Bakeries and cheese packers lift warm, porous or uneven goods with flow grippers, which move much air at a shallow vacuum. They need a bellows suction cup that seals on such goods, gives way to differences in height and slant, and lets go cleanly. The cup wears, so the line operator changes it by hand, without tools. Nothing may come loose into the food, and dirt must show at the daily wash.

The cup fits the adapter already on the grippers. Below a flat shoulder of 25 mm diameter, its spigot has a neck of 19 mm, 3.0 mm long, then a barb of 21.4 mm, 1.9 mm long. The barb's back is square with a 0.3 mm edge radius; its nose edge is rounded 0.7 mm. The bore is 15 mm.

The maker is a rubber and plastics moulder with its own toolroom and several kinds of press. Turned, sheet-metal, printed, die-cut and bonded parts can be bought nearby.

| Need | Target or limit |
|---|---|
| Volume | 40,000 cups a year, planned as 20,000 pairs: one working, one spare |
| Payload per cup | 0.2 kg at 0.13 bar below ambient, safety factor 2 |
| Height below the shoulder | 20 mm at most |
| Width, also when working | 36 mm at most (pitch of neighbouring cups) |
| Mass | 5 g at most |
| Difference in goods' height | 4 mm, with a push of 10 N at most |
| Slant of goods | 8 degrees, any direction |
| Air passage | nowhere under 15 mm |
| Goods' temperature | up to 150 °C |
| Food contact | EU Regulation 1935/2004 |
| Duty | 20 picks a minute, two shifts; life 500,000 picks |
| Works cost | €2.00 a cup, first year's tooling included |

## Design

**What the vacuum has to hold**

The payload weighs 0.2 × 9.81 = 1.96 N, so with the safety factor the cup must hold 3.9 N. At 0.13 bar, or 0.013 N/mm², that takes 302 mm², a circle of 19.6 mm. I don't count on the full lip: on a rough crust it may seal only near its inner edge. So the waist, where the lip begins, gets a 20.0 mm bore. Its 314 mm² give 4.1 N.

The sealing circle is 29.5 mm, which leaves a band of 4.75 mm outside the waist to find a seal. I call the cup size 30 after that circle.

Slant asks for more travel than height does. Eight degrees across 29.5 mm is a difference of 4.1 mm from side to side. I aim for a stroke of 5.5 mm, which across the same width is 10.6 degrees.

**How many folds**

The lip drops only about 2.8 mm from its waist to its edge, so it can't give 4 mm alone. One full fold above it adds two cones, the lower dropping about 2.4 mm and the upper about 2.9 mm. Together that is about 8 mm, of which the stroke uses 5.5 before the lower cone lands on the lip.

A second full fold would be softer and tilt further. At the same slopes it adds about 6.5 mm, which takes the cup from 16.8 mm to about 23 mm against a limit of 20. Flatter cones would fit, but they give back most of the extra travel. One and a half folds it is: one fold and the lip.

**Cones, bead and lip**

The upper cone slopes at 40 degrees with a 1.1 mm wall, the lower at 35 degrees with about 1.05 mm. They bend at the neck under the collar, at the fold and at the waist. Each of these corners bends at every pick, so each is rounded: 0.55 mm outside at the neck, 0.35 mm inside the fold, and 1.0 mm inside and 0.3 mm outside at the waist.

Vacuum tries to buckle the fold out of round. A solid bead, 1.2 mm thick and 31.1 mm across, rings it. From the inner root of the fold to the bead's crest there are 2.4 mm of rubber.

The lip is a smooth cone of 30 degrees. Its back slopes at 33 degrees, so the wall thins from about 0.76 mm near the waist to 0.52 mm at the edge. A thinner edge would follow a crust better, but I plan on 0.5 mm as the least that our tool will fill reliably.

**Holding on to the spigot**

The collar could be plain and clamped by a steel band. A band 4 mm wide and 0.8 mm thick round the 24.8 mm collar weighs π × 25.6 × 4 × 0.8 × 0.0079 = 2.0 g. With a 3.5 g cup that breaks the 5 g limit before it has a screw, and it needs a tool and can fall into the food.

So the collar holds by its own shape. Its entry bore is 18.5 mm and stretches 2.7% on the 19 mm neck, which makes the air seal. Below it, a groove of 21.4 by 1.9 mm takes the barb, with corner radii that match the barb's. The ring round the entry, 3.0 mm high, is caught between barb and shoulder.

Between the barb's edge radius and the ring's own 0.2 mm rounding, the barb's back offers π/4 × (20.8² − 19.4²) = 44 mm² of flat. I estimate that the lip lets go of the goods at about 6.5 N, which puts only 0.15 N/mm² on that ring. I estimate that the collar holds about 35 N, so the goods should come off long before the cup does. That isn't shown yet: the pull-off force has to be measured, also hot and on cups aged at 150 °C.

A round rib under the groove lies against the spigot's nose. Its crest is 15.6 mm across, the narrowest place in the cup, and still wider than the adapter's bore. The collar's outside is 24.8 mm as moulded, close to the shoulder's 25 mm.

**Which rubber**

Nitrile wears well, but it is normally kept below about 120 °C, and these goods reach 150. Food-grade silicone stands that heat and the hot wash. I choose 65 Shore A, firm enough for the collar to grip while the thin cones still fold. White would show dark dirt at the wash, though flour only poorly: I estimate that white rubber throws back 85% of the light and flour 80%, a ratio of only 1.1. So the silicone is a mid blue of about 20%. Flour is 80 / 20 = 4 times as bright, and the blue is 20 / 5 = 4 times as bright as burnt crumbs at 5%. The price is tear strength: silicone nicks more easily than nitrile, and no bit of it may reach the food. This stays open until a tear-resistant grade is chosen and a limit set for discarding nicked cups.

**A mould that lets go of the undercuts**

At 40,000 cups a year, every €10,000 of tooling costs €0.25 a cup in the first year. Against an aim of €2.00, that speaks against a liquid-silicone injection tool with cooled runners, and casting by hand would take too much labour at this number. An open compression mould is the cheapest, but with its charge at the collar it would spill there before the thin lip fills. A transfer mould is shut first and then filled, and it needs no cooled runners.

Four pin gates enter at the seating face, where small marks do no harm because the seal is at the entry bore. The lip fills last and vents all round. Two jaws form the outside from the collar's foot to the lip.

The inside decides how the tool is divided. A one-piece core drawn out through the collar would drag its 26.3 mm fold through the 15.6 mm rib, a stretch of 69%. Drawn out through the lip, it would still drag the 21.4 mm groove form through the rib, 37%, while the fold stretches the waist. I split it at the rib's crest, so that the two undercuts come free one after the other:

- The mandrel for the groove leaves upward through the entry: 21.4 over 18.5, or 16%.
- The bellows core leaves through the waist: 26.3 over 20.0, or 32%.

The whole sealing cone lies on one piece of steel, so no parting line crosses it. The cups are then deflashed and post-cured.

**Air, fitting and changing**

Nothing is driven or wired. Air runs straight up the bore; the ejector and its valve belong to the gripper. The vacuum shortens the bellows by an estimated 3 mm under the payload, which lifts the goods clear. When the air stops, the goods drop and the rubber springs back; how cleanly warm, sticky cheese lets go has to be tried.

To fit a cup, hook one side of the collar over the barb and work the rest round until its face meets the shoulder. To change it, peel it off. There is no second piece to lose.

**Check against the brief**

- **Volume:** to be tested; the moulding cycle decides how many cavities 40,000 cups a year need.
- **Payload:** 4.1 N against 1.96 N is a factor of 2.1 by calculation; holding on real crusts is to be tested.
- **Height:** met, 16.8 mm.
- **Width:** 31.1 mm at rest. The bead grows to an estimated 32 mm when closed; to be tested against 36.
- **Mass:** met, 3.5 g a cup and 7 g a pair. The section alone comes to about 3.0 g at 1.15 g/cm³.
- **Height difference:** 5.5 mm of stroke for an estimated push of 7 N; to be tested.
- **Slant:** 10 degrees estimated; to be tested. Full slant and full height difference can't be had together, since both use the same stroke: 4 + 4.1 = 8.1 mm against 5.5. The buyer must be asked whether goods need both at once; if so, the bellows needs more travel.
- **Air passage:** 15.6 mm at the rib as moulded; with so thin a margin, to be tested on a fitted cup, open and closed.
- **Temperature:** met by the choice of silicone, which normally serves to about 200 °C, against 150.
- **Food contact:** food-grade compound; migration is to be tested on cured cups.
- **No loose parts:** the cup is one piece; whether a nicked or worn lip sheds bits is to be tested.
- **Change by hand:** no tool is needed; the effort to fit and peel off the collar is to be tested.
- **Visible dirt:** to be tested; by estimate the blue differs fourfold in brightness from both flour and dark dirt. Before release the shade must prove itself with both at the wash and pass the migration test.
- **Life:** to be tested, at the fold and the neck first.
- **Cost:** not costed, so €2.00 isn't shown. The single moulding, the transfer tool and the absence of a clamp serve it; tool price, cycle, rubber and finishing have to be added up before release.

Two more weak spots remain. Friction on the mandrel may stretch the groove's upper corner, with its 0.3 mm radius, by an estimated 200% locally as the tool opens. It needs a release agent, and that corner must be inspected on the first parts. And the smooth lip has no cleats, so a loose film could be drawn into the bore; goods wrapped that way are missed. Cleats would hold the goods off the inner part of the lip, just where a rough crust may have to seal. How high they stand and how far out they reach has to be worked out, and tried on film and on crusts. The model doesn't have them.

design.py (build123d, millimetres) builds the pieces and their assembly, and ends with product, the parts list, where each made piece names the folder of its shop programs. Its other words: bodies: what moves as one, the first standing still; joints: a tree, each at 0 in the pose drawn; after: joints that move first; holds_by: the pair that keeps a setting, or hand, or load; springs: their two ends; order: each copy with the way it comes from, and how far; show: about six seconds of the product at work; stands: false if it is held, hung or bolted down; mounted: what a wall, door or bench holds; part_of: the larger machine; carries: the load of its use; yearly: how many are made in a year; spec: the ratings, loads, sizes and flows of such a product; turn: leaves its place by turning; tools: tool points with their payload.

FILE: design.py
"""Bellows suction cup, size 30, 1.5 folds, for flow grippers: one moulding of blue food-grade silicone, 65 Shore A."""

from math import asin, atan2, cos, degrees, hypot, radians, sin, tan

from build123d import *


# Heights (_Z) run along the bore from the sealing edge; angles are slopes against the lip's plane.
HEIGHT = 16.8

# Collar: it snaps over the barbed spigot of the gripper's M20x1 adapter (neck 19, barb 21.4, bore 15).
# The mould's pin gates leave four small marks on its seating face, which doesn't seal
COLLAR_D = 24.8
COLLAR_H = 6.6
COLLAR_RIM_R = 0.2
COLLAR_FOOT_R = 0.2
ENTRY_D = 18.5  # stretches 2.7% on the spigot's neck, and seals there
RING_H = 3.0  # retaining ring, caught between the barb and the adapter's shoulder
RING_FOOT_R = 0.2
GROOVE_D = 21.4  # seat of the barb
GROOVE_H = 1.9
GROOVE_TOP_R = 0.3
GROOVE_FOOT_R = 0.7
RIB_D = 15.6  # full-round rib that lies against the spigot's nose
RIB_H = 1.3
THROAT_D = 18.3
THROAT_ANGLE = 75
THROAT_TOP_R = 0.3
THROAT_FOOT_R = 0.8

# Bellows: two cones that hinge at the neck, the beaded fold and the waist.
NECK_R = 0.55  # hinge groove under the collar
UPPER_ANGLE = 40
UPPER_WALL = 1.1
LOWER_ANGLE = 35
FOLD_Z = 6.2
FOLD_IN_R = 0.35
BEAD_D = 31.1  # full-round ring that keeps the fold circular under vacuum
BEAD_H = 1.2
BEAD_ROOT_D = 28.7
BEAD_ROOT_R = 0.5
WAIST_D = 20.0
WAIST_IN_R = 1.0
WAIST_OUT_R = 0.3

# Lip: a smooth cone that thins toward its edge.
SEAL_D = 29.5
LIP_D = 30.2
LIP_Z = 0.4
LIP_ANGLE = 30
LIP_BACK_ANGLE = 33

# Work
STROKE = 5.5
TILT = 10  # one stroke across the width of the lip; an estimate
VACUUM_BAR = 0.13  # a flow gripper's shallow vacuum; an estimate
PAYLOAD_KG = 0.2  # that vacuum on the waist's area with a safety factor of 2; an estimate
CLEAR_BORE = 15  # the air passage is nowhere narrower than the adapter's bore
CUP_GRAMS = 3.5

LYING_X, LYING_Y = -37.5, -7.2
LYING_TURN = 43


def step(point, length, angle):
    """The point (radius, height) that lies so far from another, at that slope."""
    return point[0] + length * cos(radians(angle)), point[1] + length * sin(radians(angle))


def meet(a, a_angle, b, b_angle):
    """The corner of two cones, each given by a point and its slope."""
    a_slope, b_slope = tan(radians(a_angle)), tan(radians(b_angle))
    radius = (b[1] - a[1] + a_slope * a[0] - b_slope * b[0]) / (a_slope - b_slope)
    return radius, a[1] + a_slope * (radius - a[0])


COLLAR_Z = HEIGHT - COLLAR_H
NECK_Z = COLLAR_Z - NECK_R
GROOVE_TOP_Z = HEIGHT - RING_H
GROOVE_FOOT_Z = GROOVE_TOP_Z - GROOVE_H
RIB_Z = GROOVE_FOOT_Z - RIB_H / 2
BEAD_CENTRE_R = (BEAD_D - BEAD_H) / 2
WAIST_CENTRE_R = WAIST_D / 2 + WAIST_IN_R
WAIST_Z = (SEAL_D / 2 - WAIST_CENTRE_R) * tan(radians(LIP_ANGLE)) + WAIST_IN_R / cos(radians(LIP_ANGLE))


def make_suction_cup():
    # Corners of the outside, from the collar down
    collar_rim, collar_foot = (COLLAR_D / 2, HEIGHT), (COLLAR_D / 2, COLLAR_Z)
    upper_root, lower_root = (BEAD_ROOT_D / 2, FOLD_Z + BEAD_H / 2), (BEAD_ROOT_D / 2, FOLD_Z - BEAD_H / 2)
    bead_top, bead_foot = (BEAD_CENTRE_R, upper_root[1]), (BEAD_CENTRE_R, lower_root[1])
    lip_corner, seal = (LIP_D / 2, LIP_Z), (SEAL_D / 2, 0)
    neck = meet(collar_foot, 0, upper_root, -UPPER_ANGLE)
    outer_waist = meet(lower_root, LOWER_ANGLE, lip_corner, -LIP_BACK_ANGLE)

    # Corners of the inside, from the lip up
    lower_cone = step((WAIST_CENTRE_R, WAIST_Z), WAIST_IN_R, 90 + LOWER_ANGLE)
    upper_cone = step(upper_root, -UPPER_WALL, 90 - UPPER_ANGLE)
    throat_top = (THROAT_D / 2, GROOVE_FOOT_Z - RIB_H)
    inner_waist = meet(seal, -LIP_ANGLE, lower_cone, LOWER_ANGLE)
    fold = meet(lower_cone, LOWER_ANGLE, upper_cone, -UPPER_ANGLE)
    throat_foot = meet(upper_cone, -UPPER_ANGLE, throat_top, -THROAT_ANGLE)
    rib_foot, rib_top = ((RIB_D + RIB_H) / 2, throat_top[1]), ((RIB_D + RIB_H) / 2, GROOVE_FOOT_Z)
    groove_foot, groove_top = (GROOVE_D / 2, GROOVE_FOOT_Z), (GROOVE_D / 2, GROOVE_TOP_Z)
    ring_foot, mouth = (ENTRY_D / 2, GROOVE_TOP_Z), (ENTRY_D / 2, HEIGHT)

    with BuildPart() as cup:
        with BuildSketch(Plane.XZ):
            with BuildLine():
                # Seating face, collar, neck and upper cone
                FilletPolyline(mouth, collar_rim, collar_foot, neck, upper_root, bead_top, radius=[COLLAR_RIM_R, COLLAR_FOOT_R, NECK_R, BEAD_ROOT_R])
                # Bead
                ThreePointArc(bead_top, (BEAD_D / 2, FOLD_Z), bead_foot)
                # Lower cone, back of the lip and its edge
                FilletPolyline(bead_foot, lower_root, outer_waist, lip_corner, radius=[BEAD_ROOT_R, WAIST_OUT_R])
                Line(lip_corner, seal)
                # Sealing cone, waist, fold and throat
                FilletPolyline(seal, inner_waist, fold, throat_foot, throat_top, rib_foot, radius=[WAIST_IN_R, FOLD_IN_R, THROAT_FOOT_R, THROAT_TOP_R])
                # Rib
                ThreePointArc(rib_foot, (RIB_D / 2, RIB_Z), rib_top)
                # Groove and retaining ring
                FilletPolyline(rib_top, groove_foot, groove_top, ring_foot, mouth, radius=[GROOVE_FOOT_R, GROOVE_TOP_R, RING_FOOT_R])
            make_face()
        revolve(axis=Axis.Z)
    return cup.part


RIM_IN, RIM_UP = BEAD_CENTRE_R - (COLLAR_D / 2 - COLLAR_RIM_R), HEIGHT - COLLAR_RIM_R - FOLD_Z
LYING_LEAN = degrees(atan2(RIM_IN, RIM_UP) + asin((BEAD_H / 2 - COLLAR_RIM_R) / hypot(RIM_IN, RIM_UP)))
LYING_Z = BEAD_CENTRE_R * cos(radians(LYING_LEAN)) + BEAD_H / 2
LYING = Pos(LYING_X, LYING_Y, LYING_Z) * Rot(0, 0, LYING_TURN) * Rot(-90 - LYING_LEAN, 0, 0) * Pos(0, 0, -FOLD_Z)

if __name__ == "__main__":
    suction_cup = make_suction_cup()
    assembly = Compound(children=[
        Location((0, 0, 0)) * suction_cup,  # Suction cup-1
        LYING * suction_cup,  # Suction cup-2
    ])

# Nothing is driven and nothing is wired. The gripper's ejector draws air through lip, bellows and collar, and the lip
# spreads flat on the goods. The vacuum closes the bellows by about 4, or 3 under the payload; the lip lets go at about
# 6.5 N, long before the collar leaves its barb at about 35 N. Without vacuum a push of about 7 N closes the whole stroke.
# When the air stops, the goods drop and the rubber springs back.
CUPS = ["Suction cup-1", "Suction cup-2"]

product = {
    "name": "Bellows suction cup, size 30, 1.5 folds",
    "yearly": 20000,
    "part_of": "flow gripper",
    "pieces": {"Suction cup": {"folder": "suction_cup", "material": "silicone", "finish": "blue silicone"}},
    "bodies": {"collars": ["Suction cup-2"], "lip": ["Suction cup-1"]},
    "stands": False,
    "mounted": CUPS,
    # The lip rises along the bore by the stroke. On slanted goods it tilts about the half stroke, so that the fold is
    # shut on one side and open on the other; the cup is round, and one cross axis stands for all
    "joints": [
        {"name": "bellows", "type": "turn-slide", "on": "collars", "moves": "lip", "at": [0, 0, WAIST_Z], "axis": [0, 0, 1], "about": [0, 1, 0],
         "range": {"slide": [0, STROKE], "turn": [-TILT, TILT]}, "after": {"bellows.slide": STROKE / 2}, "holds_by": "load"},
    ],
    "springs": [{"copy": "Suction cup-1", "from": ["collars", [0, 0, NECK_Z]], "to": ["lip", [0, 0, 0]]}],
    "order": [{"put": ["Suction cup-1"]}, {"put": ["Suction cup-2"], "from": [0, 0, 1], "travel": BEAD_D}],
    # The rating is that of one cup; the other's is the same.
    "tools": [{"on": "Suction cup-1", "at": [0, 0, 0], "payload_kg": PAYLOAD_KG}],
    "carries": [{"on": ["Suction cup-1"], "newtons": PAYLOAD_KG * 9.81}],
    "show": [
        {"move": {"bellows.slide": STROKE}, "seconds": 1.2},
        {"move": {"bellows.slide": 0}, "seconds": 0.8},
        {"move": {"bellows.slide": STROKE / 2, "bellows.turn": TILT}, "seconds": 1},
        {"move": {"bellows.turn": -TILT}, "seconds": 1.4},
        {"move": {"bellows.slide": STROKE, "bellows.turn": 0}, "seconds": 0.8},
        {"move": {"bellows.slide": 0}, "seconds": 0.8},
    ],
    "spec": {
        "grams": len(CUPS) * CUP_GRAMS,
        "flows": [{"of": "air", "bar": VACUUM_BAR, "in": [0, 0, 1], "out": [0, 0, HEIGHT - 1], "bore": CLEAR_BORE}],
    },
}
